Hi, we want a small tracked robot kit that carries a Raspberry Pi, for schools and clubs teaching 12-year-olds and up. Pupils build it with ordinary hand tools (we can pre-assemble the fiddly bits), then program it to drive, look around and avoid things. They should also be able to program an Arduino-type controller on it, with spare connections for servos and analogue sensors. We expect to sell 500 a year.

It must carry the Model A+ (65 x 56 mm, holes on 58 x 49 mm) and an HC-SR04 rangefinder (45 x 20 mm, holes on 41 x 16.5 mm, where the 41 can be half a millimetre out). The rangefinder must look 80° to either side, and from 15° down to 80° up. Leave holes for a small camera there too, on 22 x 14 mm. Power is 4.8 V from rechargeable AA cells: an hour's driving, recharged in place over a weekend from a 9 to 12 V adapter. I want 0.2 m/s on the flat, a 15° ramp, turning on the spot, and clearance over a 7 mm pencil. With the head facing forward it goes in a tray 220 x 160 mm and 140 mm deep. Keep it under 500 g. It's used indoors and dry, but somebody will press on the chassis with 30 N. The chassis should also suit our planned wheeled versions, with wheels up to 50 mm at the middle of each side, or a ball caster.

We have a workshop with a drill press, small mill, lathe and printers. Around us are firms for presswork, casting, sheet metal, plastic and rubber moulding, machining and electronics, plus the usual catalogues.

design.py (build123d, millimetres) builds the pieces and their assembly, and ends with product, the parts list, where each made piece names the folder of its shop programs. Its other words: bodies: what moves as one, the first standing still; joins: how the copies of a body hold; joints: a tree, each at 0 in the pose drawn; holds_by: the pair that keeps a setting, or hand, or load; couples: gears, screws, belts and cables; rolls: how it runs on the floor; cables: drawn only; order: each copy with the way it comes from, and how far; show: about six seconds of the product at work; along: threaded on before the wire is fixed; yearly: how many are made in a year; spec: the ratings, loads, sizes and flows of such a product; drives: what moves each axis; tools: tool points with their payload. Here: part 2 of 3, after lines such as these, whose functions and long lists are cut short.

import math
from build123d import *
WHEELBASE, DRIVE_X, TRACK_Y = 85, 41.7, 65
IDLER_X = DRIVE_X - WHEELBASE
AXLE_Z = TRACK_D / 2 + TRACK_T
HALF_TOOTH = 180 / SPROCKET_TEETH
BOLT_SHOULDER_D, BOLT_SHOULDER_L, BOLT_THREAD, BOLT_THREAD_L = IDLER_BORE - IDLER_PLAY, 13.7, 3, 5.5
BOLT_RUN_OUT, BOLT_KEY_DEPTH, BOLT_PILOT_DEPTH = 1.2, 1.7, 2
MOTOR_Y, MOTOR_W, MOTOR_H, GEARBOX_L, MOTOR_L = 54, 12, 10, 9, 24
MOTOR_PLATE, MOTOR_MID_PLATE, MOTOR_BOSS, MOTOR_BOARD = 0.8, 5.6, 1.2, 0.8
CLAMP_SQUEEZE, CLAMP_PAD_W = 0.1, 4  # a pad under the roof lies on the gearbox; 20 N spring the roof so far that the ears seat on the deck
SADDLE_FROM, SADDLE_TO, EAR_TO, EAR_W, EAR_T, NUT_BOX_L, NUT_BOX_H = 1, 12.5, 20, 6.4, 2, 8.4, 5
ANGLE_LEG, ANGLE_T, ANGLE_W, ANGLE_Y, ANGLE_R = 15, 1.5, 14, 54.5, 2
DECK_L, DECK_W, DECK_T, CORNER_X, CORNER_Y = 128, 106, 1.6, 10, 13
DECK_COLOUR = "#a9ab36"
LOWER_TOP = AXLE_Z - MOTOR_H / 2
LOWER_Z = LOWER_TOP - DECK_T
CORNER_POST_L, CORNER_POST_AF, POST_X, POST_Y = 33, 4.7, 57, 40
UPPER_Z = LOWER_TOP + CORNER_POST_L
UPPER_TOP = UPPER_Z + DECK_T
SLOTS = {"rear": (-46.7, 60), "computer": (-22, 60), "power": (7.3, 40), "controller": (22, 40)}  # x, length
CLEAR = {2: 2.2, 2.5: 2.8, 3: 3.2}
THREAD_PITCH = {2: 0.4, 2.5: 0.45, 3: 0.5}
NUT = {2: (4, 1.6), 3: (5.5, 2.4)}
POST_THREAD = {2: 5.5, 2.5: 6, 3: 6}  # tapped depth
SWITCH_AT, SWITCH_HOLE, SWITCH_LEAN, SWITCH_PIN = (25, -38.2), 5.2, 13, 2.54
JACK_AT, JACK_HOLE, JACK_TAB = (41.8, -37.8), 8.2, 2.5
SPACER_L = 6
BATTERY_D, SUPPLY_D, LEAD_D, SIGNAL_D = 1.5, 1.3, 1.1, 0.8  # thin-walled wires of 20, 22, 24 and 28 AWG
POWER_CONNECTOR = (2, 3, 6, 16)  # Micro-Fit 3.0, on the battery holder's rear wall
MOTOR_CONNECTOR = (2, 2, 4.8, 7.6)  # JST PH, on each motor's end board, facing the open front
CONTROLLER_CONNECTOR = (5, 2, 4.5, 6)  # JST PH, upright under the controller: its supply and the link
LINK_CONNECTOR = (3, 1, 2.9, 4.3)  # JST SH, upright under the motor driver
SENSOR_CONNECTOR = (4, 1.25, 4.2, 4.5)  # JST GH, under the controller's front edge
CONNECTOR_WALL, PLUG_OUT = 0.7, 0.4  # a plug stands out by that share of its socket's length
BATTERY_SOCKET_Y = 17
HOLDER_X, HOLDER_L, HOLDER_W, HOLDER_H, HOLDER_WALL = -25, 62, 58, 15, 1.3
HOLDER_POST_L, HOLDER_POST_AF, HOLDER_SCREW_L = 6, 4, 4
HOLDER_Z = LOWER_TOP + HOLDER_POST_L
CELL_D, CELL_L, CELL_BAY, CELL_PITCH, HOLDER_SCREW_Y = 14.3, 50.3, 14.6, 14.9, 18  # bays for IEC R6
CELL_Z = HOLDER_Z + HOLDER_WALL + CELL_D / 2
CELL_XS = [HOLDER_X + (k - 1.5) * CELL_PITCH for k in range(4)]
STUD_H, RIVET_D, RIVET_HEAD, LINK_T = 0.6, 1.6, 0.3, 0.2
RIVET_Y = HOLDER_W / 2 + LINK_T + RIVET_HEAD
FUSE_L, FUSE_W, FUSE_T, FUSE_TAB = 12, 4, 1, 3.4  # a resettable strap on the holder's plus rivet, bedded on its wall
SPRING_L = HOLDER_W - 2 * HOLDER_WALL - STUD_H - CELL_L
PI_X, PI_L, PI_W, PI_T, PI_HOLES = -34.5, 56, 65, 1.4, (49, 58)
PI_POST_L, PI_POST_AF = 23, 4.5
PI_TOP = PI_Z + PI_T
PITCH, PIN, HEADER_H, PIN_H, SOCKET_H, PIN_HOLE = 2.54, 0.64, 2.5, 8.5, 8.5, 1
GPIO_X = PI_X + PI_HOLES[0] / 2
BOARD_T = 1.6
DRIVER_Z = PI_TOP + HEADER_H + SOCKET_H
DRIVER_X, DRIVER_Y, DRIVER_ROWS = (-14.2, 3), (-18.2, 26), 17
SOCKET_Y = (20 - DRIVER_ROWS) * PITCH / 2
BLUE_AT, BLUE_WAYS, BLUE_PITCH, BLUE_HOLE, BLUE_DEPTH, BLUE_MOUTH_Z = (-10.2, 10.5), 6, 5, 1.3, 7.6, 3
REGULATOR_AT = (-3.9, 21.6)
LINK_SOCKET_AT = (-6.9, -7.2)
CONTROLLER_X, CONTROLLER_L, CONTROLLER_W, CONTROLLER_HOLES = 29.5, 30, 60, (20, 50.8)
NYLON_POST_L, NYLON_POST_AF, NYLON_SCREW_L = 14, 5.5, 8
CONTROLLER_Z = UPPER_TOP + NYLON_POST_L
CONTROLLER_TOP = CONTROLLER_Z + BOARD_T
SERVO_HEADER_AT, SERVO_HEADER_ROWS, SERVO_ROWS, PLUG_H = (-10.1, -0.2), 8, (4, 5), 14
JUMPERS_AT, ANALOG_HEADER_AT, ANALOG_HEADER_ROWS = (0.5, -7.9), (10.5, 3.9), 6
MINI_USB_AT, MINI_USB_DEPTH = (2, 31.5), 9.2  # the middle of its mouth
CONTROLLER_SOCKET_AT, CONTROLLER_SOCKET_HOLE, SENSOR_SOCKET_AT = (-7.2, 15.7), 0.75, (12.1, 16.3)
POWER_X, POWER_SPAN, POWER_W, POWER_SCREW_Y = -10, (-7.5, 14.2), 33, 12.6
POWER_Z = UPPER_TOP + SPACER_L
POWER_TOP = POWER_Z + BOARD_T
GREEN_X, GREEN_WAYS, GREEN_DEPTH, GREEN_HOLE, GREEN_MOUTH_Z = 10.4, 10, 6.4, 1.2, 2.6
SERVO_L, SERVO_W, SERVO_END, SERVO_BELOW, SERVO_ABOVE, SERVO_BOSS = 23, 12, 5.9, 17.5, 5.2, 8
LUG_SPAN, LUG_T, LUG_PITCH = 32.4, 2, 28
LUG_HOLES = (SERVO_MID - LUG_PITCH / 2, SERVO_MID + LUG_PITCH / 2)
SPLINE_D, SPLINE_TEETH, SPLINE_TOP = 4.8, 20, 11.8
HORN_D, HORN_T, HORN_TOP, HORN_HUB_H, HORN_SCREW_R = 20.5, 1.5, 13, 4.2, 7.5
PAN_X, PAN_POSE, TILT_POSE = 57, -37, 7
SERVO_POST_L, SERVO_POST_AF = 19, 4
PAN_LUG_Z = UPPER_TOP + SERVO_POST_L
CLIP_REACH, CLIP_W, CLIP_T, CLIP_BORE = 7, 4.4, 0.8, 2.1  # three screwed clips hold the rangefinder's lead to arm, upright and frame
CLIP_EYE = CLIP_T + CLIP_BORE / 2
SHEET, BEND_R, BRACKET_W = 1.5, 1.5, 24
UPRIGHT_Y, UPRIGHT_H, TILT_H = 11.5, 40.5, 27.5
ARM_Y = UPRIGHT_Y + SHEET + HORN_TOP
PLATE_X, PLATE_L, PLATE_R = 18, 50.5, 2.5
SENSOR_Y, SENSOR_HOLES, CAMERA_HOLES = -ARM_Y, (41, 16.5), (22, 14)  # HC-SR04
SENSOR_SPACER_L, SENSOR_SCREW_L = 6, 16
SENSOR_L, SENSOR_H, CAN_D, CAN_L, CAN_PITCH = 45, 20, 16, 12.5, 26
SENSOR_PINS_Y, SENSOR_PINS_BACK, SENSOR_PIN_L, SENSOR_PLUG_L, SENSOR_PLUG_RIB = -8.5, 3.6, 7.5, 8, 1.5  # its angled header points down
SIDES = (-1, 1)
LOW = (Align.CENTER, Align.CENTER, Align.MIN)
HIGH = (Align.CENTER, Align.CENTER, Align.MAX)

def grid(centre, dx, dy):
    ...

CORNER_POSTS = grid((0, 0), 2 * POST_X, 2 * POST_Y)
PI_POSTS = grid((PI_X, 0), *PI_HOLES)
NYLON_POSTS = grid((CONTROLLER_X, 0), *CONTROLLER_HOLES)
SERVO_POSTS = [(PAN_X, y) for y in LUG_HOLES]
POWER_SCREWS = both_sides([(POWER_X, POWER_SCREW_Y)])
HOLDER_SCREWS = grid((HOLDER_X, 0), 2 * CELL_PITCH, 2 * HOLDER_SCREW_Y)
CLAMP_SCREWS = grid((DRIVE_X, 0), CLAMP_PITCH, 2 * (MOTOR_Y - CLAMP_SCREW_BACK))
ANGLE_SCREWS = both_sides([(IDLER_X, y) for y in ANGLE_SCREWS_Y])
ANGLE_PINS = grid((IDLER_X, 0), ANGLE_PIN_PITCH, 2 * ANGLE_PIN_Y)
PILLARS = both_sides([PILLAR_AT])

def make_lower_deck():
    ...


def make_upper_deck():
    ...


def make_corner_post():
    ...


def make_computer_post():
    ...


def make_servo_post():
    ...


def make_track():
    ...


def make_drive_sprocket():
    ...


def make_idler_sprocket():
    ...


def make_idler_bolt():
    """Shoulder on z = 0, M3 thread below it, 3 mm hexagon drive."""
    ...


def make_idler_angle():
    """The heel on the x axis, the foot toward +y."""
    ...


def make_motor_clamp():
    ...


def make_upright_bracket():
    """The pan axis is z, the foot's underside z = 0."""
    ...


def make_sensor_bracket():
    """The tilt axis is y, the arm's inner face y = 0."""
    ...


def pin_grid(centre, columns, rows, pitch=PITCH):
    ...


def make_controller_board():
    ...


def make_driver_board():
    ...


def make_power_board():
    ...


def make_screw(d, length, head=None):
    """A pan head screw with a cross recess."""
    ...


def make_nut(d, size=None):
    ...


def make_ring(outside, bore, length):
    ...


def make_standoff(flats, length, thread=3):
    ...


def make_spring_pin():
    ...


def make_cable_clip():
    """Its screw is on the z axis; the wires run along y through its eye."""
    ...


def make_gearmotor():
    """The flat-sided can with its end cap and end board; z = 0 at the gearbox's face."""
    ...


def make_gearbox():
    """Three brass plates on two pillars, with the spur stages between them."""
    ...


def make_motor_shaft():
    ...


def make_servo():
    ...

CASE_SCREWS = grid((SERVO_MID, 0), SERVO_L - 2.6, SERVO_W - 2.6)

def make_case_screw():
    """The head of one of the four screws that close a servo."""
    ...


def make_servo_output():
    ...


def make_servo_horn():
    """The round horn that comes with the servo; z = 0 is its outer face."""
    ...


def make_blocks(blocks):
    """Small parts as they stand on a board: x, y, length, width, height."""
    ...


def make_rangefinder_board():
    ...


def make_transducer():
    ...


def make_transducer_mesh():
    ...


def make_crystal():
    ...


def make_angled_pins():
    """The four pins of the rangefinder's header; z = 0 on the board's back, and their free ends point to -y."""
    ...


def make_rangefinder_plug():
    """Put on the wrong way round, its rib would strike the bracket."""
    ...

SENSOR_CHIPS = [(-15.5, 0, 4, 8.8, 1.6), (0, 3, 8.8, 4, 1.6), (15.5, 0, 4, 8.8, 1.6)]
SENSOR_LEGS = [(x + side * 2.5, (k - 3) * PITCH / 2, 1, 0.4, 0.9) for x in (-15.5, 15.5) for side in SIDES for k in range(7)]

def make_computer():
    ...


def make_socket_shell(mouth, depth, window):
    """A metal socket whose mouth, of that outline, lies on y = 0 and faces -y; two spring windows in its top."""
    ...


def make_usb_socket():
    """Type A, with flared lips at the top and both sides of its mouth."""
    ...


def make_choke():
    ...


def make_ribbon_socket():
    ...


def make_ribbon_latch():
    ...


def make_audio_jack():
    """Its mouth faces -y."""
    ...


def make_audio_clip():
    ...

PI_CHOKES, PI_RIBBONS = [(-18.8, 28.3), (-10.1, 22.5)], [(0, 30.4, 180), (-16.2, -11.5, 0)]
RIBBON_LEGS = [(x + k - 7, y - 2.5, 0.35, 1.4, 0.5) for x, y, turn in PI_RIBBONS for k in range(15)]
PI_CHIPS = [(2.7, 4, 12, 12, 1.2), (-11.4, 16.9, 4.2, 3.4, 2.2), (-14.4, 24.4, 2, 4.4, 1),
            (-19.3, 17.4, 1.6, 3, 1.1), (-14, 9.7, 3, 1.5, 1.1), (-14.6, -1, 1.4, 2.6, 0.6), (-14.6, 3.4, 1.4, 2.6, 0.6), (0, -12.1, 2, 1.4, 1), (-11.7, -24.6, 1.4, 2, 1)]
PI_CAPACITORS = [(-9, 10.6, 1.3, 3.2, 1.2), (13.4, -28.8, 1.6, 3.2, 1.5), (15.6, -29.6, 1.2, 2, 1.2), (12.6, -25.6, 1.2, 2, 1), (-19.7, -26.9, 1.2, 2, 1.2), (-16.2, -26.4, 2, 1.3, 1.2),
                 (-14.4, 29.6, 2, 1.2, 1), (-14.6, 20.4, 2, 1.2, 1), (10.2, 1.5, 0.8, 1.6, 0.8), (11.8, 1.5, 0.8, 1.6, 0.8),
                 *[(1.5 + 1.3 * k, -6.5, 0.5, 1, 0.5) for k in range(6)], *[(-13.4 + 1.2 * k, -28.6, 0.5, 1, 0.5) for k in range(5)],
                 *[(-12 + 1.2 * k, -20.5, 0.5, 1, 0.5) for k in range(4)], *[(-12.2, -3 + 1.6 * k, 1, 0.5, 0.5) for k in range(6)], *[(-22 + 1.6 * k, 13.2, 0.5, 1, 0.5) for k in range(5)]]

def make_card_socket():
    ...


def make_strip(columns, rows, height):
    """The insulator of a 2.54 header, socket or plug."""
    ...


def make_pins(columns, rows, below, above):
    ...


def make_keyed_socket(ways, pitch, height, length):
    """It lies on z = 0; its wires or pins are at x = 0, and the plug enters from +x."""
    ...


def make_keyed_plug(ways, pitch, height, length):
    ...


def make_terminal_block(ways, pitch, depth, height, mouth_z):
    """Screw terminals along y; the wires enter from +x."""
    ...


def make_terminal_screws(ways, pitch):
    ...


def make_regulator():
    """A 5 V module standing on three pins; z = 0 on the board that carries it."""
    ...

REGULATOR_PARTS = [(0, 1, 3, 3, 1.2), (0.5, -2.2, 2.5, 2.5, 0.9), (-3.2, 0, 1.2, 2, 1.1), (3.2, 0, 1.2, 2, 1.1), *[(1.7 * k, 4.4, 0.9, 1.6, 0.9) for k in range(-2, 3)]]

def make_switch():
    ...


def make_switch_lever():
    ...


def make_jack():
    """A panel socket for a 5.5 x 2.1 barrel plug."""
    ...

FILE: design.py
def make_battery_holder():
    with BuildPart() as holder:
        with BuildSketch():
            RectangleRounded(HOLDER_L, HOLDER_W, 1)
        extrude(amount=HOLDER_H)
        with BuildSketch(Plane.XY.offset(HOLDER_WALL)):
            Rectangle(3 * CELL_PITCH + CELL_BAY + 0.1, HOLDER_W - 2 * HOLDER_WALL)
        extrude(amount=HOLDER_H, mode=Mode.SUBTRACT)
        with BuildSketch(Plane.XZ):  # the cradle, which clips round the cells
            Rectangle(HOLDER_L - 1, HOLDER_WALL + CELL_BAY * 0.7, align=(Align.CENTER, Align.MIN))
            with Locations(*[(x - HOLDER_X, HOLDER_WALL + CELL_BAY / 2) for x in CELL_XS]):
                Circle(CELL_BAY / 2, mode=Mode.SUBTRACT)
        extrude(amount=8, both=True)
        with Locations(*[(x - HOLDER_X, y) for x, y in HOLDER_SCREWS]):
            Hole(CLEAR[2] / 2)
        with Locations(*[Plane.XZ * Pos(x - HOLDER_X, CELL_Z - HOLDER_Z) for x in CELL_XS]):
            Hole(RIVET_D / 2)
    return holder.part


def make_cell():
    with BuildPart() as cell:
        Cylinder(CELL_D / 2, CELL_L - 1.2, align=LOW)
        chamfer(cell.edges().filter_by(GeomType.CIRCLE), 0.4)
        Cylinder(2.55, CELL_L, align=LOW)
    return cell.part


def make_contact(spring):
    """A contact riveted through the holder's end wall, whose inner face is z = 0; the conical spring is drawn as its envelope."""
    with BuildPart() as contact:
        if spring:
            Cone(4, 2.2, SPRING_L, align=LOW)
            Cone(3.4, 1.6, SPRING_L, align=LOW, mode=Mode.SUBTRACT)
        Cylinder(3.5 if spring else 2.5, STUD_H, align=LOW)
        Cylinder(RIVET_D / 2, HOLDER_WALL + LINK_T, align=HIGH)
        with Locations((0, 0, -HOLDER_WALL - LINK_T)):
            Cylinder(RIVET_D, RIVET_HEAD, align=HIGH)
    return contact.part


def make_cell_link():
    with BuildPart() as link:
        with BuildSketch():
            SlotCenterToCenter(CELL_PITCH, 4)
            with GridLocations(CELL_PITCH, 0, 2, 1):
                Circle(RIVET_D / 2, mode=Mode.SUBTRACT)
        extrude(amount=LINK_T)
    return link.part


def make_strap_fuse():
    """The middle of one tab is the origin; it runs toward +x."""
    with BuildPart() as fuse:
        with Locations(((FUSE_L - FUSE_TAB) / 2, 0)):
            Box(FUSE_L, FUSE_TAB, LINK_T, align=LOW)
            with Locations((0, 0, -LINK_T - RIVET_HEAD)):
                Box(FUSE_L - 2 * FUSE_TAB, FUSE_W, FUSE_T, align=LOW)
    return fuse.part


# ---------------------------------------------------------------- places

FLIP, IN_MESH = Rot(180, 0, 0), Rot(0, 0, HALF_TOOTH)
PAN_SERVO = Pos(PAN_X, 0, PAN_LUG_Z) * Rot(0, 0, 90)
PAN = Pos(PAN_X, 0, PAN_LUG_Z + HORN_TOP) * Rot(0, 0, PAN_POSE)
TILT_SERVO = PAN * Plane((0, UPRIGHT_Y + SHEET, TILT_H), x_dir=(0, 0, -1), z_dir=(0, 1, 0)).location
TILT = PAN * Pos(0, ARM_Y, TILT_H) * Rot(0, -TILT_POSE, 0)
TILT_HORN = TILT * Plane((0, 0, 0), x_dir=(0, 0, -1), z_dir=(0, 1, 0)).location
SENSOR = TILT * Plane.YZ.offset(PLATE_X + SHEET + SENSOR_SPACER_L + BOARD_T).location * Pos(SENSOR_Y, 0)
PI = Pos(PI_X, 0, PI_TOP)
DRIVER = Pos(GPIO_X, 0, DRIVER_Z)
CONTROLLER = Pos(CONTROLLER_X, 0, CONTROLLER_Z)
POWER = Pos(POWER_X, 0, POWER_Z)
ON_BOARD = Pos(0, 0, BOARD_T)
ARM_CLIP = TILT_HORN * Pos(HORN_SCREW_R, 0, SHEET)
UPRIGHT_CLIP = TILT_SERVO * Pos(LUG_HOLES[1], 0, LUG_T) * Rot(0, 0, 90)
FRAME_CLIP = PAN_SERVO * Pos(LUG_HOLES[1], 0, LUG_T) * Rot(0, 0, -90)
MOTOR_SOCKETS = {side: Plane((DRIVE_X + MOTOR_W / 2 - MOTOR_CONNECTOR[3], side * (MOTOR_Y - MOTOR_L - MOTOR_BOSS - MOTOR_BOARD), AXLE_Z), x_dir=(1, 0, 0), z_dir=(0, -side, 0)).location
                 for side in SIDES}
BATTERY_SOCKET = Plane((HOLDER_X - HOLDER_L / 2, BATTERY_SOCKET_Y, HOLDER_Z + HOLDER_H / 2), x_dir=(0, -1, 0), z_dir=(-1, 0, 0)).location
FUSE = Plane((CELL_XS[3], RIVET_Y, CELL_Z), x_dir=(-1, 0, 0), z_dir=(0, 1, 0)).location
CONTROLLER_SOCKET = CONTROLLER * Pos(*CONTROLLER_SOCKET_AT) * Rot(0, 90, 0) * Pos(0, 0, -CONTROLLER_CONNECTOR[2] / 2)
LINK_SOCKET = DRIVER * Pos(*LINK_SOCKET_AT) * Rot(0, 0, 90) * Rot(0, 90, 0) * Pos(0, 0, -LINK_CONNECTOR[2] / 2)
SENSOR_SOCKET = CONTROLLER * Pos(*SENSOR_SOCKET_AT) * FLIP * Pos(-SENSOR_CONNECTOR[3] / 2, 0)
SENSOR_BACK = SENSOR * Pos(0, 0, -BOARD_T) * Rot(0, 180, 0)
SENSOR_PLUG = SENSOR_BACK * Pos(0, -SENSOR_H / 2, SENSOR_PINS_BACK) * Rot(90, 0, 0)
SWITCH_PIVOT = (*SWITCH_AT, UPPER_TOP + 2)
BLUE_H, GREEN_H = 10, 8.5
PLUGS = [pin_grid(SERVO_HEADER_AT, 1, SERVO_HEADER_ROWS)[row] for row in SERVO_ROWS]


def outward(x, y, side):
    """A place on an axle of that side, with z pointing away from the robot."""
    return Plane((x, side * y, AXLE_Z), x_dir=(-side, 0, 0), z_dir=(0, side, 0)).location


def cell_place(k):
    """The cells lie head to foot; z runs from a cell's foot to its cap."""
    way = SIDES[k % 2]
    return Plane((CELL_XS[k], way * (SPRING_L + HOLDER_WALL - HOLDER_W / 2), CELL_Z), x_dir=(1, 0, 0), z_dir=(0, way, 0)).location


if __name__ == "__main__":
    screw_m2, screw_m3, long_m3 = make_screw(2, 6), make_screw(3, 6), make_screw(3, 12)
    screw_m25, truss_m25 = make_screw(2.5, 6), make_screw(2.5, 6, (5.8, 1.7))
    nylon_m3, nylon_m2 = make_screw(3, NYLON_SCREW_L, (6, 1.9)), make_screw(2, SENSOR_SCREW_L)
    nut_m2, nut_m3, washer = make_nut(2), make_nut(3), make_ring(7, 3.2, 0.5)
    spacer, sensor_spacer = make_ring(6, 3.2, SPACER_L), make_ring(4.8, 2.2, SENSOR_SPACER_L)
    corner_post, computer_post, servo_post = make_corner_post(), make_computer_post(), make_servo_post()
    nylon_post, pillar = make_standoff(NYLON_POST_AF, NYLON_POST_L), make_standoff(5, CORNER_POST_L)
    holder_post, holder_screw = make_standoff(HOLDER_POST_AF, HOLDER_POST_L, 2), make_screw(2, HOLDER_SCREW_L)
    motor_socket, motor_plug = make_keyed_socket(*MOTOR_CONNECTOR), make_keyed_plug(*MOTOR_CONNECTOR)
    spring_pin, clip, choke = make_spring_pin(), make_cable_clip(), make_choke()
    track, drive_sprocket, idler_sprocket = make_track(), make_drive_sprocket(), make_idler_sprocket()
    bolt, angle, clamp = make_idler_bolt(), make_idler_angle(), make_motor_clamp()
    gearmotor, gearbox, motor_shaft = make_gearmotor(), make_gearbox(), make_motor_shaft()
    servo, servo_output, horn, case_screw = make_servo(), make_servo_output(), make_servo_horn(), make_case_screw()
    transducer, mesh = make_transducer(), make_transducer_mesh()
    cell, cell_spring, cell_stud, cell_link = make_cell(), make_contact(True), make_contact(False), make_cell_link()
    ribbon_socket, ribbon_latch = make_ribbon_socket(), make_ribbon_latch()
    plug, jumper = make_strip(3, 1, PLUG_H), make_strip(1, 2, 6)
    ribbons = [PI * Pos(x, y) * Rot(0, 0, turn) for x, y, turn in PI_RIBBONS]
    audio = PI * Pos(-PI_L / 2 + 0.4, -20.8) * Rot(0, 0, -90)
    blue, green = DRIVER * ON_BOARD * Pos(*BLUE_AT) * Rot(0, 0, 180), POWER * ON_BOARD * Pos(GREEN_X, 0)
    regulator = DRIVER * ON_BOARD * Pos(*REGULATOR_AT)
    horn_screws = [Pos(side * HORN_SCREW_R, 0) for side in SIDES]
    over_clip = (0, CLIP_T)  # the second screw of a pair also holds a clip
    sensor_screws = [SENSOR * Pos(*at) for at in grid((0, 0), *SENSOR_HOLES)]
    assembly = Compound(children=[
        Pos(0, 0, LOWER_Z) * make_lower_deck(),  # Lower deck-1
        Pos(0, 0, UPPER_Z) * make_upper_deck(),  # Upper deck-1
        *[Pos(x, y, LOWER_TOP) * Rot(0, 0, 30) * corner_post for x, y in CORNER_POSTS],  # Corner post
        *[Pos(x, y, LOWER_Z) * FLIP * screw_m3 for x, y in CORNER_POSTS],  # Deck screw
        *[Pos(x, y, UPPER_TOP) * screw_m3 for x, y in CORNER_POSTS],  # Deck screw
        *[Pos(x, y, LOWER_TOP) * pillar for x, y in PILLARS],  # Nylon pillar

        *[outward(DRIVE_X, MOTOR_Y, side) * gearmotor for side in SIDES],  # Gearmotor
        *[outward(DRIVE_X, MOTOR_Y, side) * gearbox for side in SIDES],  # Gearmotor gearbox
        *[outward(DRIVE_X, MOTOR_Y, side) * IN_MESH * motor_shaft for side in SIDES],  # Gearmotor shaft
        *[place * motor_socket for place in MOTOR_SOCKETS.values()],  # Gearmotor socket
        *[place * motor_plug for place in MOTOR_SOCKETS.values()],  # Motor plug
        *[Pos(DRIVE_X, side * MOTOR_Y, LOWER_TOP + CLAMP_SQUEEZE) * Rot(0, 0, 90 + side * 90) * clamp for side in SIDES],  # Motor clamp
        *[Pos(x, y, LOWER_Z) * FLIP * screw_m2 for x, y in CLAMP_SCREWS],  # Clamp screw
        *[Pos(x, y, LOWER_TOP + CLAMP_SQUEEZE + EAR_T) * Rot(0, 0, 90) * nut_m2 for x, y in CLAMP_SCREWS],  # Clamp nut
        *[outward(DRIVE_X, TRACK_Y, side) * IN_MESH * drive_sprocket for side in SIDES],  # Drive sprocket
        *[Pos(IDLER_X, side * ANGLE_Y, LOWER_TOP) * Rot(0, 0, 90 + side * 90) * angle for side in SIDES],  # Idler angle
        *[Pos(x, y, LOWER_TOP + ANGLE_T) * spring_pin for x, y in ANGLE_PINS],  # Angle pin
        *[Pos(x, y, LOWER_TOP + ANGLE_T) * screw_m2 for x, y in ANGLE_SCREWS],  # Angle screw
        *[Pos(x, y, LOWER_Z) * FLIP * nut_m2 for x, y in ANGLE_SCREWS],  # Angle nut, thread lock
        *[outward(IDLER_X, ANGLE_Y, side) * washer for side in SIDES],  # Idler washer
        *[outward(IDLER_X, ANGLE_Y + 0.5, side) * bolt for side in SIDES],  # Idler bolt
        *[outward(IDLER_X, ANGLE_Y - ANGLE_T, side) * FLIP * nut_m3 for side in SIDES],  # Idler nut, thread lock
        *[outward(IDLER_X, TRACK_Y, side) * IN_MESH * idler_sprocket for side in SIDES],  # Idler sprocket
        *[outward((DRIVE_X + IDLER_X) / 2, TRACK_Y, side) * track for side in SIDES],  # Track

        *[Pos(x, y, LOWER_TOP) * holder_post for x, y in HOLDER_SCREWS],  # Holder post
        Pos(HOLDER_X, 0, HOLDER_Z) * make_battery_holder(),  # Battery holder-1
        *[cell_place(k) * Pos(0, 0, -SPRING_L) * cell_spring for k in range(4)],  # Battery contact spring
        *[cell_place(k) * Pos(0, 0, CELL_L + STUD_H) * FLIP * cell_stud for k in range(4)],  # Battery contact stud
        *[cell_place(k) * Pos(CELL_PITCH / 2, 0, CELL_L + STUD_H + HOLDER_WALL) * cell_link for k in range(3)],  # Battery link
        *[cell_place(k) * cell for k in range(4)],  # Cell
        *[Pos(x, y, HOLDER_Z + HOLDER_WALL) * holder_screw for x, y in HOLDER_SCREWS],  # Holder screw
        *[Pos(x, y, LOWER_Z) * FLIP * holder_screw for x, y in HOLDER_SCREWS],  # Holder screw
        FUSE * make_strap_fuse(),  # Battery fuse-1
        BATTERY_SOCKET * make_keyed_socket(*POWER_CONNECTOR),  # Power socket-1
        BATTERY_SOCKET * make_keyed_plug(*POWER_CONNECTOR),  # Power plug-1

        Pos(*SWITCH_AT, UPPER_Z) * make_switch(),  # Toggle switch-1
        Pos(*SWITCH_PIVOT) * Rot(0, -SWITCH_LEAN, 0) * make_switch_lever(),  # Toggle lever-1
        Pos(*SWITCH_AT, UPPER_TOP) * Rot(0, 0, 15) * make_nut(5, (6.6, 1.6)),  # Switch nut-1
        Pos(*JACK_AT, UPPER_Z) * make_jack(),  # Charging socket-1
        Pos(*JACK_AT, UPPER_TOP) * Rot(0, 0, 20) * make_nut(8, (9.6, 1.8)),  # Socket nut-1
        *[Pos(x, y, UPPER_TOP) * spacer for x, y in POWER_SCREWS],  # Spacer
        POWER * make_power_board(),  # Power board-1
        green * make_terminal_block(GREEN_WAYS, PITCH, GREEN_DEPTH, GREEN_H, GREEN_MOUTH_Z),  # Green terminal strip-1
        green * Pos(0, 0, GREEN_H - 2) * make_terminal_screws(GREEN_WAYS, PITCH),  # Green terminal clamps-1
        *[Pos(x, y, POWER_TOP) * long_m3 for x, y in POWER_SCREWS],  # Spacer screw
        *[Pos(x, y, UPPER_Z) * FLIP * nut_m3 for x, y in POWER_SCREWS],  # Spacer nut

        *[Pos(x, y, UPPER_TOP) * computer_post for x, y in PI_POSTS],  # Computer post
        *[Pos(x, y, UPPER_Z) * FLIP * screw_m25 for x, y in PI_POSTS],  # Computer post screw
        *[Pos(x, y, PI_TOP) * truss_m25 for x, y in PI_POSTS],  # Computer screw
        PI * make_computer(),  # Computer-1
        PI * make_blocks(PI_CHIPS),  # Computer chips-1
        PI * make_blocks(PI_CAPACITORS),  # Computer capacitors-1
        *[PI * Pos(*at) * choke for at in PI_CHOKES],  # Computer choke
        PI * Pos(3.6, -PI_W / 2 - 1.8) * make_usb_socket(),  # USB socket-1
        PI * Pos(-PI_L / 2 - 1, 1) * Rot(0, 0, -90) * make_socket_shell([(5.6, 0), (7.4, 2), (7.4, 6.2)], 11.2, (2, 4.5)),  # HDMI socket-1
        PI * Pos(-PI_L / 2 - 0.6, 22.2) * Rot(0, 0, -90) * make_socket_shell([(2.8, 0), (3.8, 1), (3.8, 2.8)], 5.6, (0.9, 1.4)),  # Micro USB socket-1
        audio * make_audio_jack(),  # Audio socket-1
        audio * make_audio_clip(),  # Audio socket clip-1
        *[place * ribbon_socket for place in ribbons],  # Ribbon socket
        *[place * Pos(0, 0, 4.4) * ribbon_latch for place in ribbons],  # Ribbon latch
        PI * make_blocks(RIBBON_LEGS),  # Ribbon socket legs-1
        Pos(GPIO_X, 0, PI_TOP) * make_strip(2, 20, HEADER_H),  # Computer header-1
        Pos(GPIO_X, 0, PI_TOP) * make_pins(2, 20, 0, PIN_H),  # Computer header pins-1
        PI * Pos(0, 24.5, -PI_T) * Rot(0, 180, 0) * make_card_socket(),  # Card socket-1
        PI * Pos(0, 27.5, -PI_T - 1.1) * make_blocks([(0, 0, 11, 15, 0.8)]),  # Memory card-1

        DRIVER * make_driver_board(),  # Motor driver board-1
        DRIVER * Pos(0, SOCKET_Y, -SOCKET_H) * make_strip(2, DRIVER_ROWS, SOCKET_H),  # Driver socket-1
        DRIVER * Pos(0, SOCKET_Y) * make_pins(2, DRIVER_ROWS, HEADER_H + SOCKET_H - PIN_H, 2.6),  # Driver socket tails-1
        blue * make_terminal_block(BLUE_WAYS, BLUE_PITCH, BLUE_DEPTH, BLUE_H, BLUE_MOUTH_Z),  # Blue terminal block-1
        blue * Pos(0, 0, BLUE_H - 2) * make_terminal_screws(BLUE_WAYS, BLUE_PITCH),  # Blue terminal clamps-1
        regulator * make_regulator(),  # Regulator-1
        regulator * Plane.YZ.offset(1.3).location * Pos(0, 7.8) * make_blocks(REGULATOR_PARTS),  # Regulator parts-1
        LINK_SOCKET * make_keyed_socket(*LINK_CONNECTOR),  # Link socket-1
        LINK_SOCKET * make_keyed_plug(*LINK_CONNECTOR),  # Link plug-1

        *[Pos(x, y, UPPER_TOP) * nylon_post for x, y in NYLON_POSTS],  # Controller post
        *[Pos(x, y, UPPER_Z) * FLIP * nylon_m3 for x, y in NYLON_POSTS],  # Nylon screw
        *[Pos(x, y, CONTROLLER_TOP) * nylon_m3 for x, y in NYLON_POSTS],  # Nylon screw
        *[Pos(x, y, LOWER_Z) * FLIP * nylon_m3 for x, y in PILLARS],  # Nylon screw
        CONTROLLER * make_controller_board(),  # Controller board-1
        CONTROLLER * ON_BOARD * Pos(*SERVO_HEADER_AT) * make_strip(3, SERVO_HEADER_ROWS, HEADER_H),  # Servo header-1
        CONTROLLER * ON_BOARD * Pos(*SERVO_HEADER_AT) * make_pins(3, SERVO_HEADER_ROWS, 3, PIN_H),  # Servo header pins-1
        CONTROLLER * ON_BOARD * Pos(*ANALOG_HEADER_AT) * make_strip(3, ANALOG_HEADER_ROWS, HEADER_H),  # Analog header-1
        CONTROLLER * ON_BOARD * Pos(*ANALOG_HEADER_AT) * make_pins(3, ANALOG_HEADER_ROWS, 3, PIN_H),  # Analog header pins-1
        CONTROLLER * ON_BOARD * Pos(*JUMPERS_AT) * make_strip(4, 2, HEADER_H),  # Jumper header-1
        CONTROLLER * ON_BOARD * Pos(*JUMPERS_AT) * make_pins(4, 2, 3, PIN_H - 0.3),  # Jumper header pins-1
        *[CONTROLLER * ON_BOARD * Pos(x, y, HEADER_H) * jumper for x, y in pin_grid(JUMPERS_AT, 4, 1)],  # Jumper
        *[CONTROLLER * ON_BOARD * Pos(x, y, HEADER_H) * plug for x, y in PLUGS],  # Servo plug
        CONTROLLER * ON_BOARD * Pos(*MINI_USB_AT) * Rot(0, 0, 180) * make_socket_shell([(3.3, 0), (3.3, 1.2), (3.8, 1.8), (3.8, 3.9)], MINI_USB_DEPTH, (1.4, 3.4)),  # Mini USB socket-1
        CONTROLLER_SOCKET * make_keyed_socket(*CONTROLLER_CONNECTOR),  # Controller socket-1
        CONTROLLER_SOCKET * make_keyed_plug(*CONTROLLER_CONNECTOR),  # Controller plug-1
        SENSOR_SOCKET * make_keyed_socket(*SENSOR_CONNECTOR),  # Sensor socket-1
        SENSOR_SOCKET * make_keyed_plug(*SENSOR_CONNECTOR),  # Sensor plug-1

        *[Pos(x, y, UPPER_TOP) * servo_post for x, y in SERVO_POSTS],  # Servo post
        *[Pos(x, y, UPPER_Z) * FLIP * screw_m2 for x, y in SERVO_POSTS],  # Servo screw
        *[Pos(x, y, PAN_LUG_Z + LUG_T + up) * screw_m2 for (x, y), up in zip(SERVO_POSTS, over_clip)],  # Servo screw
        *[TILT_SERVO * Pos(x, 0, LUG_T + up) * screw_m2 for x, up in zip(LUG_HOLES, over_clip)],  # Servo screw
        *[TILT_SERVO * Pos(x, 0, -SHEET) * FLIP * nut_m2 for x in LUG_HOLES],  # Servo nut
        *[place * servo for place in (PAN_SERVO, TILT_SERVO)],  # Servo
        *[place * Pos(x, y, 1.8 - SERVO_BELOW) * FLIP * case_screw for place in (PAN_SERVO, TILT_SERVO) for x, y in CASE_SCREWS],  # Servo case head
        *[place * Pos(0, 0, -HORN_TOP) * servo_output for place in (PAN, TILT_HORN)],  # Servo output
        *[place * horn for place in (PAN, TILT_HORN)],  # Servo horn
        *[place * screw_m2 for place in (PAN, TILT_HORN)],  # Centre screw
        *[PAN * at * Pos(0, 0, SHEET) * screw_m2 for at in horn_screws],  # Horn screw
        *[TILT_HORN * at * Pos(0, 0, SHEET + up) * screw_m2 for at, up in zip(horn_screws, over_clip)],  # Horn screw
        *[place * at * Pos(0, 0, -HORN_T) * FLIP * Rot(0, 0, 90) * nut_m2 for place in (PAN, TILT_HORN) for at in horn_screws],  # Horn nut
        PAN * make_upright_bracket(),  # Upright bracket-1
        TILT * make_sensor_bracket(),  # Sensor bracket-1
        *[place * clip for place in (ARM_CLIP, UPRIGHT_CLIP, FRAME_CLIP)],  # Cable clip
        *[place * Pos(0, 0, -BOARD_T - SENSOR_SPACER_L) * sensor_spacer for place in sensor_screws],  # Sensor spacer
        *[place * nylon_m2 for place in sensor_screws],  # Sensor screw
        *[place * Pos(0, 0, -BOARD_T - SENSOR_SPACER_L - SHEET) * FLIP * Rot(0, 0, 90) * nut_m2 for place in sensor_screws],  # Sensor nut
        SENSOR * make_rangefinder_board(),  # Rangefinder-1
        *[SENSOR * Pos(side * CAN_PITCH / 2, 0) * transducer for side in SIDES],  # Transducer
        *[SENSOR * Pos(side * CAN_PITCH / 2, 0, CAN_L - 1) * mesh for side in SIDES],  # Transducer mesh
        SENSOR * Pos(0, 7.4) * make_crystal(),  # Rangefinder crystal-1
        SENSOR_BACK * make_blocks(SENSOR_CHIPS),  # Rangefinder chips-1
        SENSOR_BACK * make_blocks(SENSOR_LEGS),  # Rangefinder chip legs-1
        SENSOR_BACK * Pos(0, SENSOR_PINS_Y) * make_strip(4, 1, HEADER_H),  # Rangefinder header-1
        SENSOR_BACK * Pos(0, SENSOR_PINS_Y) * make_angled_pins(),  # Rangefinder header pins-1
        SENSOR_PLUG * make_rangefinder_plug(),  # Rangefinder plug-1
    ])


# ---------------------------------------------------------------- product

def copies(name, *numbers):
    return [f"{name}-{n}" for n in numbers]


def series(name, first, last):
    return copies(name, *range(first, last + 1))


def point(place, *at):
    return [round(v, 3) for v in (place * Pos(*at)).position]


def way(place, *along):
    return [round(v, 5) for v in (place * Pos(*along)).position - place.position]


def put(names, direction, travel=25):
    return {"put": names, "from": list(direction), "travel": travel}


def tapped(d, pitch, z0, z1, male=False):
    return {"male": male, "d": d, "pitch": pitch, "from": [0, 0, z0], "to": [0, 0, z1]}


def post_threads(d, length):
    return [tapped(d, THREAD_PITCH[d], 0, POST_THREAD[d]), tapped(d, THREAD_PITCH[d], length, length - POST_THREAD[d])]


def unit(name, parts):
    """The parts of one bought unit: finish, material and, where it is hollow or mixed, grams of each."""
    return {part: {"bought": name, **dict(zip(("finish", "material", "grams"), facts))} for part, facts in parts.items()}


def nylon(name, *threads):
    return {"bought": name, "finish": NYLON, "material": "PA6", **({"threads": list(threads)} if threads else {})}


UP, DOWN, RIGHT, LEFT, FRONT, REAR = (0, 0, 1), (0, 0, -1), (0, -1, 0), (0, 1, 0), (1, 0, 0), (-1, 0, 0)
TILT_AXIS, SIGHT = way(PAN, 0, 1, 0), way(SENSOR, 0, 0, 1)
LEVER = way(Rot(0, -SWITCH_LEAN, 0), 0, 0, 1)
TILT_BACK, SIGHT_BACK = [-v for v in TILT_AXIS], [-v for v in SIGHT]
DECK, NYLON, WHITE, BLACK, TIN = f"{DECK_COLOUR} plastic", "#e6e8e4 plastic", "#f2f4f5 plastic", "#17171a plastic", "nickel"

pieces = {
    "Lower deck": {"folder": "lower_deck", "material": "FR4", "finish": DECK},
    "Upper deck": {"folder": "upper_deck", "material": "FR4", "finish": DECK},
    "Corner post": {"folder": "corner_post", "material": "brass C360", "finish": TIN, "threads": post_threads(3, CORNER_POST_L)},
    "Computer post": {"folder": "computer_post", "material": "brass C360", "finish": "brass", "threads": post_threads(2.5, PI_POST_L)},
    "Servo post": {"folder": "servo_post", "material": "brass C360", "finish": "brass", "threads": post_threads(2, SERVO_POST_L)},
    "Track": {"folder": "track", "material": "silicone", "finish": "black rubber"},
    "Drive sprocket": {"folder": "drive_sprocket", "material": "ABS", "finish": WHITE},
    "Idler sprocket": {"folder": "idler_sprocket", "material": "ABS", "finish": WHITE},
    "Idler bolt": {"folder": "idler_bolt", "material": "free-cutting steel 11SMnPb30", "finish": "zinc steel", "threads": [tapped(BOLT_THREAD, THREAD_PITCH[BOLT_THREAD], -BOLT_RUN_OUT, -BOLT_THREAD_L, True)]},
    "Idler angle": {"folder": "idler_angle", "material": "aluminium 6063-T6", "finish": "aluminium"},
    "Motor clamp": {"folder": "motor_clamp", "material": "ABS", "finish": WHITE},
    "Upright bracket": {"folder": "upright_bracket", "material": "aluminium 5052-H32", "finish": "anodised aluminium"},
    "Sensor bracket": {"folder": "sensor_bracket", "material": "aluminium 5052-H32", "finish": "anodised aluminium"},
    "Controller board": {"folder": "controller_board", "material": "FR4", "finish": "#c4231c plastic"},
    "Motor driver board": {"folder": "driver_board", "material": "FR4", "finish": "#17784a plastic"},
    "Power board": {"folder": "power_board", "material": "FR4", "finish": DECK},
    **{name: {"bought": "ISO7045 M2x6"} for name in ("Clamp screw", "Angle screw", "Servo screw", "Centre screw", "Horn screw")},
    **{name: {"bought": "ISO4032 M2"} for name in ("Clamp nut", "Angle nut, thread lock", "Servo nut", "Horn nut")},
    **{name: {"bought": "ISO4032 M3"} for name in ("Idler nut, thread lock", "Spacer nut")},
    "Deck screw": {"bought": "ISO7045 M3x6"},
    "Spacer screw": {"bought": "ISO7045 M3x12"},
    "Holder screw": {"bought": "ISO7045 M2x4"},
    "Holder post": {"bought": "brass standoff M2 x 6", "finish": "brass", "material": "brass C360", "threads": [tapped(2, 0.4, 0, HOLDER_POST_L)]},
    "Computer post screw": {"bought": "ISO7045 M2.5x6"},
    "Computer screw": {"bought": "truss head screw M2.5 x 6", "finish": "zinc steel", "material": "cold-heading steel C10C", "threads": [tapped(2.5, 0.45, 0, -6, True)]},
    "Angle pin": {"bought": "spring pin ISO 8752 2 x 4", "finish": "blackened steel", "material": "spring steel"},
    "Idler washer": {"bought": "ISO7089 M3"},
    "Spacer": nylon("nylon spacer 3.2 x 6 x 6"),
    "Sensor spacer": nylon("nylon spacer 2.2 x 4.8 x 6"),
    "Controller post": nylon("nylon standoff M3 x 14", tapped(3, 0.5, 0, NYLON_POST_L)),
    "Nylon pillar": nylon("nylon standoff M3 x 33", tapped(3, 0.5, 0, CORNER_POST_L)),
    "Nylon screw": nylon("nylon pan head screw M3 x 8", tapped(3, 0.5, 0, -NYLON_SCREW_L, True)),
    "Sensor screw": nylon("nylon pan head screw M2 x 16", tapped(2, 0.4, 0, -SENSOR_SCREW_L, True)),
    "Cable clip": nylon("screw-mount cable clip for 2 mm, M2"),
    "Battery fuse": {"bought": "resettable strap fuse (PTC), 6 V, holds 4.5 A", "finish": TIN, "material": "brass C260", "grams": 0.2},
    "Power socket": nylon("inline socket, keyed, Micro-Fit 2 way 3.0, 8.5 A"),
    "Power plug": nylon("inline plug, keyed, Micro-Fit 2 way 3.0, 8.5 A"),
    "Motor plug": nylon("plug, keyed, JST PH 2 way 2.0, 2 A"),
    "Controller socket": nylon("board socket, keyed, JST PH 5 way 2.0, 2 A"),
    "Controller plug": nylon("plug, keyed, JST PH 5 way 2.0, 2 A"),
    "Link socket": nylon("board socket, keyed, JST SH 3 way 1.0, 1 A"),
    "Link plug": nylon("plug, keyed, JST SH 3 way 1.0, 1 A"),
    "Sensor socket": nylon("board socket, keyed, JST GH 4 way 1.25, 1 A"),
    "Sensor plug": nylon("plug, keyed, JST GH 4 way 1.25, 1 A"),

    "Rangefinder plug": {"bought": "plug with polarising rib, 4 way 2.54, 1 A", "finish": BLACK, "material": "PA6", "grams": 0.3},
    "Mini USB socket": {"bought": "board socket USB Mini-B", "finish": TIN, "material": "steel DC01", "grams": 0.7},
    "Sensor nut": nylon("nylon nut M2", tapped(2, 0.4, 0, NUT[2][1])),
    **unit("micro metal gear motor N20 150:1, 6 V 1.6 A stall, with suppressor and JST PH socket", {
        "Gearmotor": ("zinc steel", "steel DC01", 6), "Gearmotor gearbox": ("brass", "brass C260", 2.8), "Gearmotor shaft": ("steel", "steel C45", 0.7),
        "Gearmotor socket": (NYLON, "PA6", 0.2)}),
    **unit("micro servo 9 g with potentiometer, 4.8 V, 0.18 N m", {
        "Servo": (BLACK, "ABS", 8.2), "Servo case head": ("zinc steel", "cold-heading steel C10C"), "Servo output": (WHITE, "acetal (POM)", 0.4)}),
    "Servo horn": {"bought": "round servo horn, 20 teeth", "finish": NYLON, "material": "PA6"},
    "Servo plug": {"bought": "servo plug, 3 way 2.54", "finish": BLACK, "material": "PA6", "grams": 0.3},
    **unit("ultrasonic rangefinder HC-SR04, 5 V 15 mA", {
        "Rangefinder": ("#1d4f9c plastic", "FR4", 3.2), "Transducer": ("aluminium", "aluminium 5052-H32", 2.1), "Transducer mesh": (BLACK, "PA6", 0.05),
        "Rangefinder crystal": (TIN, "steel DC01", 0.5), "Rangefinder chips": (BLACK, "bakelite", 0.5), "Rangefinder chip legs": (TIN, "brass C260"),
        "Rangefinder header": (BLACK, "PBT-GF30", 0.1), "Rangefinder header pins": ("gold", "brass C260", 0.2)}),
    **unit("Raspberry Pi Model A+ computer, 5 V 0.3 A", {
        "Computer": ("#1c8a55 plastic", "FR4", 11.5), "Computer chips": ("#2b2c30 plastic", "bakelite", 1), "Computer capacitors": ("#b39462 plastic", "bakelite", 0.3),
        "USB socket": (TIN, "steel DC01", 2), "HDMI socket": (TIN, "steel DC01", 1.8), "Micro USB socket": (TIN, "steel DC01", 0.3),
        "Audio socket": (BLACK, "PBT-GF30", 0.7), "Audio socket clip": (TIN, "brass C260", 0.1), "Ribbon socket": (BLACK, "PBT-GF30", 0.5), "Ribbon latch": ("#eeeadb plastic", "PA6", 0.1),
        "Computer header": (BLACK, "PBT-GF30", 0.9), "Computer header pins": ("gold", "brass C260", 1.5), "Card socket": (TIN, "steel DC01", 0.4),
        "Computer choke": ("#2b2c30 plastic", "bakelite", 0.1), "Ribbon socket legs": (TIN, "brass C260")}),
    "Memory card": {"bought": "microSD card 8 GB", "finish": BLACK, "material": "PC-ABS", "grams": 0.3},
    **unit("socket strip 2 x 17, 2.54", {"Driver socket": (BLACK, "PBT-GF30", 2), "Driver socket tails": (TIN, "phosphor bronze")}),
    **unit("terminal block, 6 way 5.0, 10 A", {"Blue terminal block": ("#1478d2 plastic", "PA6", 3.5), "Blue terminal clamps": (TIN, "brass C360")}),
    **unit("terminal block, 10 way 2.54, 6 A", {"Green terminal strip": ("#6fb377 plastic", "PA6", 2.5), "Green terminal clamps": (TIN, "brass C360")}),
    **unit("step-up and step-down regulator module S7V7F5, 5 V 1 A", {"Regulator": ("#4f7a5c plastic", "FR4", 0.4), "Regulator parts": (BLACK, "bakelite", 0.2)}),
    **unit("pin header 3 x 8, 2.54", {"Servo header": (BLACK, "PBT-GF30", 0.5), "Servo header pins": ("gold", "brass C260", 0.9)}),
    **unit("pin header 3 x 6, 2.54", {"Analog header": (BLACK, "PBT-GF30", 0.4), "Analog header pins": ("gold", "brass C260", 0.7)}),
    **unit("pin header 2 x 4, 2.54", {"Jumper header": (BLACK, "PBT-GF30", 0.2), "Jumper header pins": ("gold", "brass C260", 0.3)}),
    "Jumper": {"bought": "jumper 2.54", "finish": BLACK, "material": "PBT-GF30", "grams": 0.1},
    **unit("sub-miniature toggle switch, 3 A", {"Toggle switch": (TIN, "brass C360", 2), "Toggle lever": ("chrome", "brass C360", 0.3)}),
    "Switch nut": {"bought": "panel nut M5 x 0.5", "finish": TIN, "material": "brass C360", "threads": [tapped(5, 0.5, 0, 1.6)]},
    "Charging socket": {"bought": "panel socket 5.5 x 2.1, 2 A", "finish": TIN, "material": "brass C360", "grams": 4, "threads": [tapped(8, 0.75, 0, DECK_T + 3.6, True)]},
    "Socket nut": {"bought": "panel nut M8 x 0.75", "finish": TIN, "material": "brass C360", "threads": [tapped(8, 0.75, 0, 1.8)]},
    **unit("battery holder 4 x AA, 4.8 V 2 Ah with NiMH cells", {
        "Battery holder": ("#d5d6cc plastic", "ABS", 12), "Battery contact spring": (TIN, "spring steel", 0.3), "Battery contact stud": (TIN, "brass C260", 0.1),
        "Battery link": (TIN, "brass C260", 0.1)}),
    "Cell": {"bought": "rechargeable cell AA NiMH, 1.2 V 2 Ah", "finish": WHITE, "material": "steel DC01", "grams": 26},
}
pieces["Toggle switch"]["threads"] = [tapped(5, 0.5, 0, DECK_T + 4, True)]
pieces["Servo output"]["threads"] = [tapped(2, 0.4, SPLINE_TOP, SPLINE_TOP - 6)]

COMPUTER = ["Computer-1", "Computer chips-1", "Computer capacitors-1", "USB socket-1", "HDMI socket-1", "Micro USB socket-1", "Audio socket-1", "Audio socket clip-1",
            *copies("Ribbon socket", 1, 2), *copies("Ribbon latch", 1, 2), "Computer header-1", "Computer header pins-1", "Card socket-1",
            "Ribbon socket legs-1", *copies("Computer choke", 1, 2)]
RANGEFINDER = ["Rangefinder-1", *copies("Transducer", 1, 2), *copies("Transducer mesh", 1, 2), "Rangefinder crystal-1", "Rangefinder chips-1",
               "Rangefinder chip legs-1", "Rangefinder header-1", "Rangefinder header pins-1"]
PAN_CASE, TILT_CASE = ["Servo-1", *series("Servo case head", 1, 4)], ["Servo-2", *series("Servo case head", 5, 8)]
HEADERS = ("Servo", "Analog", "Jumper")
TRACKS = ((1, "right", RIGHT), (2, "left", LEFT))

order = [
    {"put": ["Lower deck-1"]},
    # Each sprocket is pressed onto its loose motor, with the gearbox backed in the press.
    *[step for n, name, out in TRACKS for step in (
        {"group": f"{name} motor", "steps": [{"put": [f"Gearmotor-{n}", f"Gearmotor gearbox-{n}", f"Gearmotor shaft-{n}", f"Gearmotor socket-{n}"]}, put([f"Drive sprocket-{n}"], out)]},
        put([f"@{name} motor"], UP))],
    put(copies("Motor clamp", 1, 2), UP), put(series("Clamp nut", 1, 4), UP), put(series("Clamp screw", 1, 4), DOWN),
    put(copies("Idler angle", 1, 2), UP), put(series("Angle pin", 1, 4), UP), put(series("Angle screw", 1, 4), UP), put(series("Angle nut, thread lock", 1, 4), DOWN),
    *[step for n, name, out in TRACKS for step in (
        {"group": f"{name} idler", "steps": [{"put": [f"Idler bolt-{n}"]}, put([f"Idler sprocket-{n}"], [-v for v in out]), put([f"Idler washer-{n}"], [-v for v in out])]},
        put([f"Idler nut, thread lock-{n}"], UP), put([f"@{name} idler"], out))],
    put(series("Corner post", 1, 4) + copies("Nylon pillar", 1, 2), UP), put(series("Deck screw", 1, 4) + copies("Nylon screw", 9, 10), DOWN),
    {"group": "power board", "steps": [{"put": ["Power board-1"]}, put(["Green terminal strip-1", "Green terminal clamps-1"], UP)]},
    {"group": "controller", "steps": [
        {"put": ["Controller board-1"]}, put(["Mini USB socket-1"], UP), put(["Controller socket-1", "Sensor socket-1"], DOWN),
        *[put([f"{kind} header-1", f"{kind} header pins-1"], UP) for kind in HEADERS], *[put([jumper], UP) for jumper in series("Jumper", 1, 4)],
        put(["Controller plug-1"], DOWN), put(["Sensor plug-1"], FRONT)]},
    {"group": "motor driver", "steps": [
        {"put": ["Motor driver board-1"]}, put(["Link socket-1"], DOWN), put(["Driver socket-1", "Driver socket tails-1"], DOWN),
        put(["Blue terminal block-1", "Blue terminal clamps-1"], UP), put(["Regulator-1", "Regulator parts-1"], UP), put(["Link plug-1"], DOWN)]},
    # The upper deck is fitted out, wired and tested on the bench; three plugs then join it to the motors and the battery.
    {"group": "upper deck", "steps": [
        {"put": ["Upper deck-1"]},
        {"put": ["Toggle switch-1", "Toggle lever-1"], "path": [[0, 0, -5.7], [-15 * v for v in LEVER]]},
        {"put": ["Switch nut-1"], "path": [[0, 0, 4.1], [15 * v for v in LEVER]]}, put(["Charging socket-1"], DOWN), put(["Socket nut-1"], UP),
        put(copies("Spacer", 1, 2), UP), put(["@power board"], UP), put(copies("Spacer screw", 1, 2), UP), put(copies("Spacer nut", 1, 2), DOWN),
        put(series("Computer post", 1, 4) + series("Controller post", 1, 4) + copies("Servo post", 1, 2), UP),
        put(series("Computer post screw", 1, 4) + series("Nylon screw", 1, 4) + copies("Servo screw", 1, 2), DOWN),
        put(["@controller"], UP), put(series("Nylon screw", 5, 8), UP),
        put(COMPUTER, UP), put(series("Computer screw", 1, 4), UP), put(["Memory card-1"], LEFT), put(["@motor driver"], UP)]},
    put(["@upper deck"], UP, 40), put(series("Deck screw", 5, 8), UP),
    *[{"put": [f"Motor plug-{n}"], "path": [[5, 0, 0], [30, -8 * out[1], 0]]} for n, name, out in TRACKS],
    put([*PAN_CASE, "Servo output-1"], UP), put(["Cable clip-3"], UP), put(copies("Servo screw", 3, 4), UP),
    {"group": "upright", "steps": [{"put": ["Upright bracket-1"]}, put(["Servo horn-1"], DOWN), put(copies("Horn screw", 1, 2), UP), put(copies("Horn nut", 1, 2), DOWN)]},
    put(["@upright"], UP), put(["Centre screw-1"], UP),
    put([*TILT_CASE, "Servo output-2"], TILT_AXIS), put(["Cable clip-2"], TILT_AXIS), put(copies("Servo screw", 5, 6), TILT_AXIS), put(copies("Servo nut", 1, 2), TILT_BACK),  # pliers hold these nuts
    {"group": "sensor", "steps": [
        {"put": ["Sensor bracket-1"]}, put(series("Sensor spacer", 1, 4), SIGHT), put(RANGEFINDER, SIGHT),
        put(series("Sensor screw", 1, 4), SIGHT), put(series("Sensor nut", 1, 4), SIGHT_BACK),
        put(["Servo horn-2"], TILT_BACK, 60), put(["Cable clip-1"], TILT_AXIS), put(copies("Horn screw", 3, 4), TILT_AXIS), put(copies("Horn nut", 3, 4), TILT_BACK)]},
    {"put": ["@sensor"], "path": [[6 * v for v in TILT_AXIS], [40 * v for v in way(PAN, 1, 0, 0)]]}, put(["Centre screw-2"], TILT_AXIS),
    *[put([plug], UP) for plug in copies("Servo plug", 1, 2)],
    put(["Rangefinder plug-1"], way(SENSOR_PLUG, 0, 0, 1), 12),
    {"group": "battery", "steps": [
        {"put": ["Battery holder-1", *series("Battery contact spring", 1, 4), *series("Battery contact stud", 1, 4), *series("Battery link", 1, 3)]},
        put(series("Holder post", 1, 4), DOWN), put(series("Holder screw", 1, 4), UP), put(["Battery fuse-1"], LEFT), put(["Power socket-1"], REAR), put(series("Cell", 1, 4), UP)]},
    put(["@battery"], REAR, 80), put(series("Holder screw", 5, 8), DOWN),
    {"put": ["Power plug-1"], "path": [[0, -10, 0], [-30, 0, 0]]},
    *[{"put": [f"Track-{n}"], "in_place": "wound"} for n in (1, 2)],  # stretched over the sprockets from the side
]


def wire(d, colour, corners):
    """A wire along straight runs with round bends; a corner is a point on the frame, or (body, point)."""
    corners = [c if isinstance(c[0], str) else ("frame", c) for c in corners]
    bodies, at = [body for body, p in corners], [Vector(*p) for body, p in corners]
    runs = [b - a for a, b in zip(at, at[1:])]
    room = [run.length * (0.96 if k in (0, len(runs) - 1) else 0.48) for k, run in enumerate(runs)]
    through = [(bodies[0], at[0], runs[0])]
    for k, (before, after) in enumerate(zip(runs, runs[1:])):
        reach = min(max(4.5 * d * math.tan(math.radians(before.get_angle(after)) / 2), 3), room[k], room[k + 1])
        through += [(bodies[k + 1], at[k + 1] - before.normalized() * reach, before), (bodies[k + 1], at[k + 1] + after.normalized() * reach, after)]
    through.append((bodies[-1], at[-1], runs[-1]))
    return {"d": d, "finish": f"{colour} plastic", "through": [[body, [round(v, 2) for v in p], [round(v, 3) for v in run.normalized()]] for body, p, run in through]}


def servo_lead(corners):
    """Black, red and white side by side; a corner is (body, point, step from the red wire to the white)."""
    return [wire(LEAD_D, colour, [(body, Vector(*p) + Vector(*step) * k) for body, p, step in corners]) for k, colour in ((-1, "black"), (0, "#b5402c"), (1, "white"))]


def into_plug(row, y):
    """From under the controller, up its rear edge at y, and over into a servo plug."""
    x, plug_y, top = CONTROLLER_X + PLUGS[row][0], PLUGS[row][1], CONTROLLER_TOP + HEADER_H + PLUG_H
    rear = CONTROLLER_X - CONTROLLER_L / 2 - 2.6
    return [("frame", (rear, y, CONTROLLER_Z - 5), (0.4, -0.9, 0.3)), ("frame", (rear - 1, (plug_y * 2 + y) / 3, CONTROLLER_TOP + 8), (0.3, -1, 0)),
            ("frame", (rear - 2.5, plug_y - 0.5, top + 3.5), (0, -1, 0.4)), ("frame", (x, plug_y, top + 3.5), (PITCH * 0.7, -0.3, 0.6)), ("frame", (x, plug_y, top - 2), (PITCH, 0, 0))]


def from_green(number, depth):
    """From one way of the green terminal strip (0 is on the right) down through the power slot."""
    x, y = pin_grid((POWER_X + GREEN_X + 0.5, 0), 1, GREEN_WAYS)[number]
    z, drop = POWER_TOP + GREEN_MOUTH_Z, SLOTS["power"][0] + 0.9
    return [(x, y, z), (drop, y, z), (drop, y, UPPER_Z - depth)]


def round_computer(lane, depth, x, z):
    """From that depth under the deck up through the slot under the computer and round its left edge, to run in under the driver at x and z."""
    slot, y, edge = SLOTS["computer"][0], 26 - 1.5 * lane, PI_W / 2 + 3 + z - PI_TOP
    return [(slot, y, UPPER_Z - depth), (slot, y, UPPER_TOP + 8 + lane / 2), (x, edge, UPPER_TOP + 12 + lane / 2), (x, edge, z)]


def to_blue(number, depth):
    """Under the driver, and up its rear edge into one way of the blue terminal block (0 is on the left)."""
    x, y = pin_grid((GPIO_X + BLUE_AT[0], BLUE_AT[1]), 1, BLUE_WAYS, BLUE_PITCH)[-1 - number]
    lane, low, back, mouth = x - 0.3 + 1.4 * (number % 3), PI_TOP + 4 - 1.6 * (number // 3), x - BLUE_DEPTH / 2 - 4.6, DRIVER_Z + BOARD_T + BLUE_MOUTH_Z
    return [*round_computer(number, depth, lane, low), (lane, y, low), (back, y, low), (back, y, mouth), (x - 0.5, y, mouth)]


def core(place, connector, k, end, out=0):
    """A point in line with way k of a connector, so far out from its "socket" or its "plug" end."""
    ways, pitch, height, length = connector
    return point(place, -out if end == "socket" else length * (1 + PLUG_OUT) + out, (k - (ways - 1) / 2) * pitch, height / 2)


def to_controller(k, depth):
    """Up through the slot under the controller into way k of its plug."""
    end = core(CONTROLLER_SOCKET, CONTROLLER_CONNECTOR, k, "plug")
    return [(end[0], end[1] - k * 0.7, UPPER_Z - depth), end]


def link_wire(k, colour):
    """From the controller's plug to the one under the driver."""
    end, low = core(LINK_SOCKET, LINK_CONNECTOR, 2 - k, "plug"), PI_TOP + 1.4
    return wire(SIGNAL_D, colour, [*to_controller(2 + k, 2 + k)[::-1], *round_computer(BLUE_WAYS + k, 2 + k, end[0] + 1.8, low), (*end[:2], low), end])


def motor_wire(side, k, number, colour):
    """From a motor's plug up to the upper deck, and back over the battery to the driver."""
    start = core(MOTOR_SOCKETS[side], MOTOR_CONNECTOR, k, "plug")
    x, lane, depth = start[0] + 5 + (AXLE_Z - start[2]) * 0.7, 26 - 1.5 * number, 8 + 1.2 * k
    return wire(LEAD_D, colour, [start, (x, *start[1:]), (x, start[1], UPPER_Z - depth), (CONTROLLER_X + 4 + number, lane, UPPER_Z - depth), *to_blue(number, depth)])


def battery_wires(k, colour):
    """From the fuse (k = 1, plus) or the holder's first rivet round its rear corner to the socket, and from the plug over the cells to the green strip."""
    socket, plug, over = core(BATTERY_SOCKET, POWER_CONNECTOR, k, "socket"), core(BATTERY_SOCKET, POWER_CONNECTOR, k, "plug"), HOLDER_Z + HOLDER_H + 3
    riser, out = core(BATTERY_SOCKET, POWER_CONNECTOR, k, "plug", 8 - 2 * k), RIVET_Y + 3
    tab = point(FUSE, FUSE_L - FUSE_TAB, 0, LINK_T)
    start = [tab, (tab[0] - 9, out, socket[2])] if k else [(CELL_XS[0], RIVET_Y, CELL_Z)]
    return [wire(BATTERY_D, colour, [*start, (socket[0], out, socket[2]), socket]),
            wire(BATTERY_D, colour, [plug, riser, (*riser[:2], over + 1.5), *from_green(8 + k, UPPER_Z - over)[::-1]])]


def sensor_wire(k):
    """One of four twisted wires: from the rangefinder's plug through the clips on arm, upright and frame, with a loop for each joint, to the controller.
    k counts 5 V, trigger, echo and ground at both ends: on the HC-SR04 from left to right, facing its cans."""
    lay = Vector(*((1, 1, 1), (1, -1, -1), (-1, 1, -1), (-1, -1, 1))[k]) * SIGNAL_D / 2

    def along(body, place, *corners):
        return [(body, point(place, *(Vector(*corner) + lay))) for corner in corners]

    def eye(body, clip, *ys):
        return along(body, clip, *[(CLIP_REACH, y, CLIP_EYE) for y in ys])

    pin, front = (1.5 - k) * PITCH, PLATE_X + SHEET + SENSOR_SPACER_L - SENSOR_PINS_BACK
    return wire(SIGNAL_D, "black", [
        ("tilt", point(SENSOR_PLUG, pin, 0, SENSOR_PLUG_L)), ("tilt", point(SENSOR_PLUG, pin, lay.X - 0.6, SENSOR_PLUG_L + 3.8 + lay.Y)),
        *eye("tilt", ARM_CLIP, -front, 8), *along("pan", PAN, *TILT_LOOP), *eye("pan", UPRIGHT_CLIP, 9, -11.5),
        *along("frame", Pos(), *PAN_LOOP), *eye("frame", FRAME_CLIP, -10, 7.5), *along("frame", Pos(), *ROUND_SERVO),
        core(SENSOR_SOCKET, SENSOR_CONNECTOR, k, "plug", 3), core(SENSOR_SOCKET, SENSOR_CONNECTOR, k, "plug")])


# Rails. Battery: 4.8 V, 2 Ah, 4.4 A with all four drives stalled; resettable 4.5 A fuse on the holder, 8.5 A plug, 20 AWG, 6 A terminals, then on the
# power board one MOSFET against reversed cells and one that the toggle switch (the stop) turns on; the toggle carries only its gate's current. Then 4.8 V to
#   the motor driver (3 A; resettable 3 A fuse, 22 AWG): two DRV8212P, 1.76 A lasting and 4 A peak -> each gearmotor (1.3 A stalled, 2.3 A reversed), two wires;
#     its regulators: 5 V 1 A -> the computer (0.3 A) through the header, and the link lead; 3.3 V 50 mA -> the bridges' logic;
#   the controller (1.4 A; resettable 1.5 A fuse, 24 AWG, 2 A plug): pan and tilt servo (0.7 A stalled), three wires each;
#     its regulator: 3.3 V 0.1 A -> microcontroller and USB bridge.
# Link lead, driver to controller, three wires: the computer's serial lines, and 5 V -> resettable 0.1 A fuse -> rangefinder (15 mA), four wires.
# Charging socket: 9 to 12 V, plus at its centre -> diode against a reversed adapter, current limiter, 6.2 V clamp and diode -> battery, 0.1 A, which NiMH cells bear for good.
# Every lead ends in a keyed plug, or with a ferrule in a screw terminal; switch and charging socket come with their tails.
SWITCH_TAB_Z, JACK_TAB_Z = UPPER_Z - 10, UPPER_Z - 12.5
ACROSS = way(PAN, LEAD_D, 0, 0)
TILT_LOOP = [(-9, 31, 4), (-9, 23.5, 4), (-9, 23.5, 17)]  # behind the upright: slack for the whole of tilt
PAN_LOOP = [(63, 26, 75.5), (73, 26, 74), (73, 9.6, 71)]  # under the head: slack for the whole of pan
ROUND_SERVO = [(63, 27, UPPER_TOP + 2), (49.2, 25, UPPER_TOP + 2)]
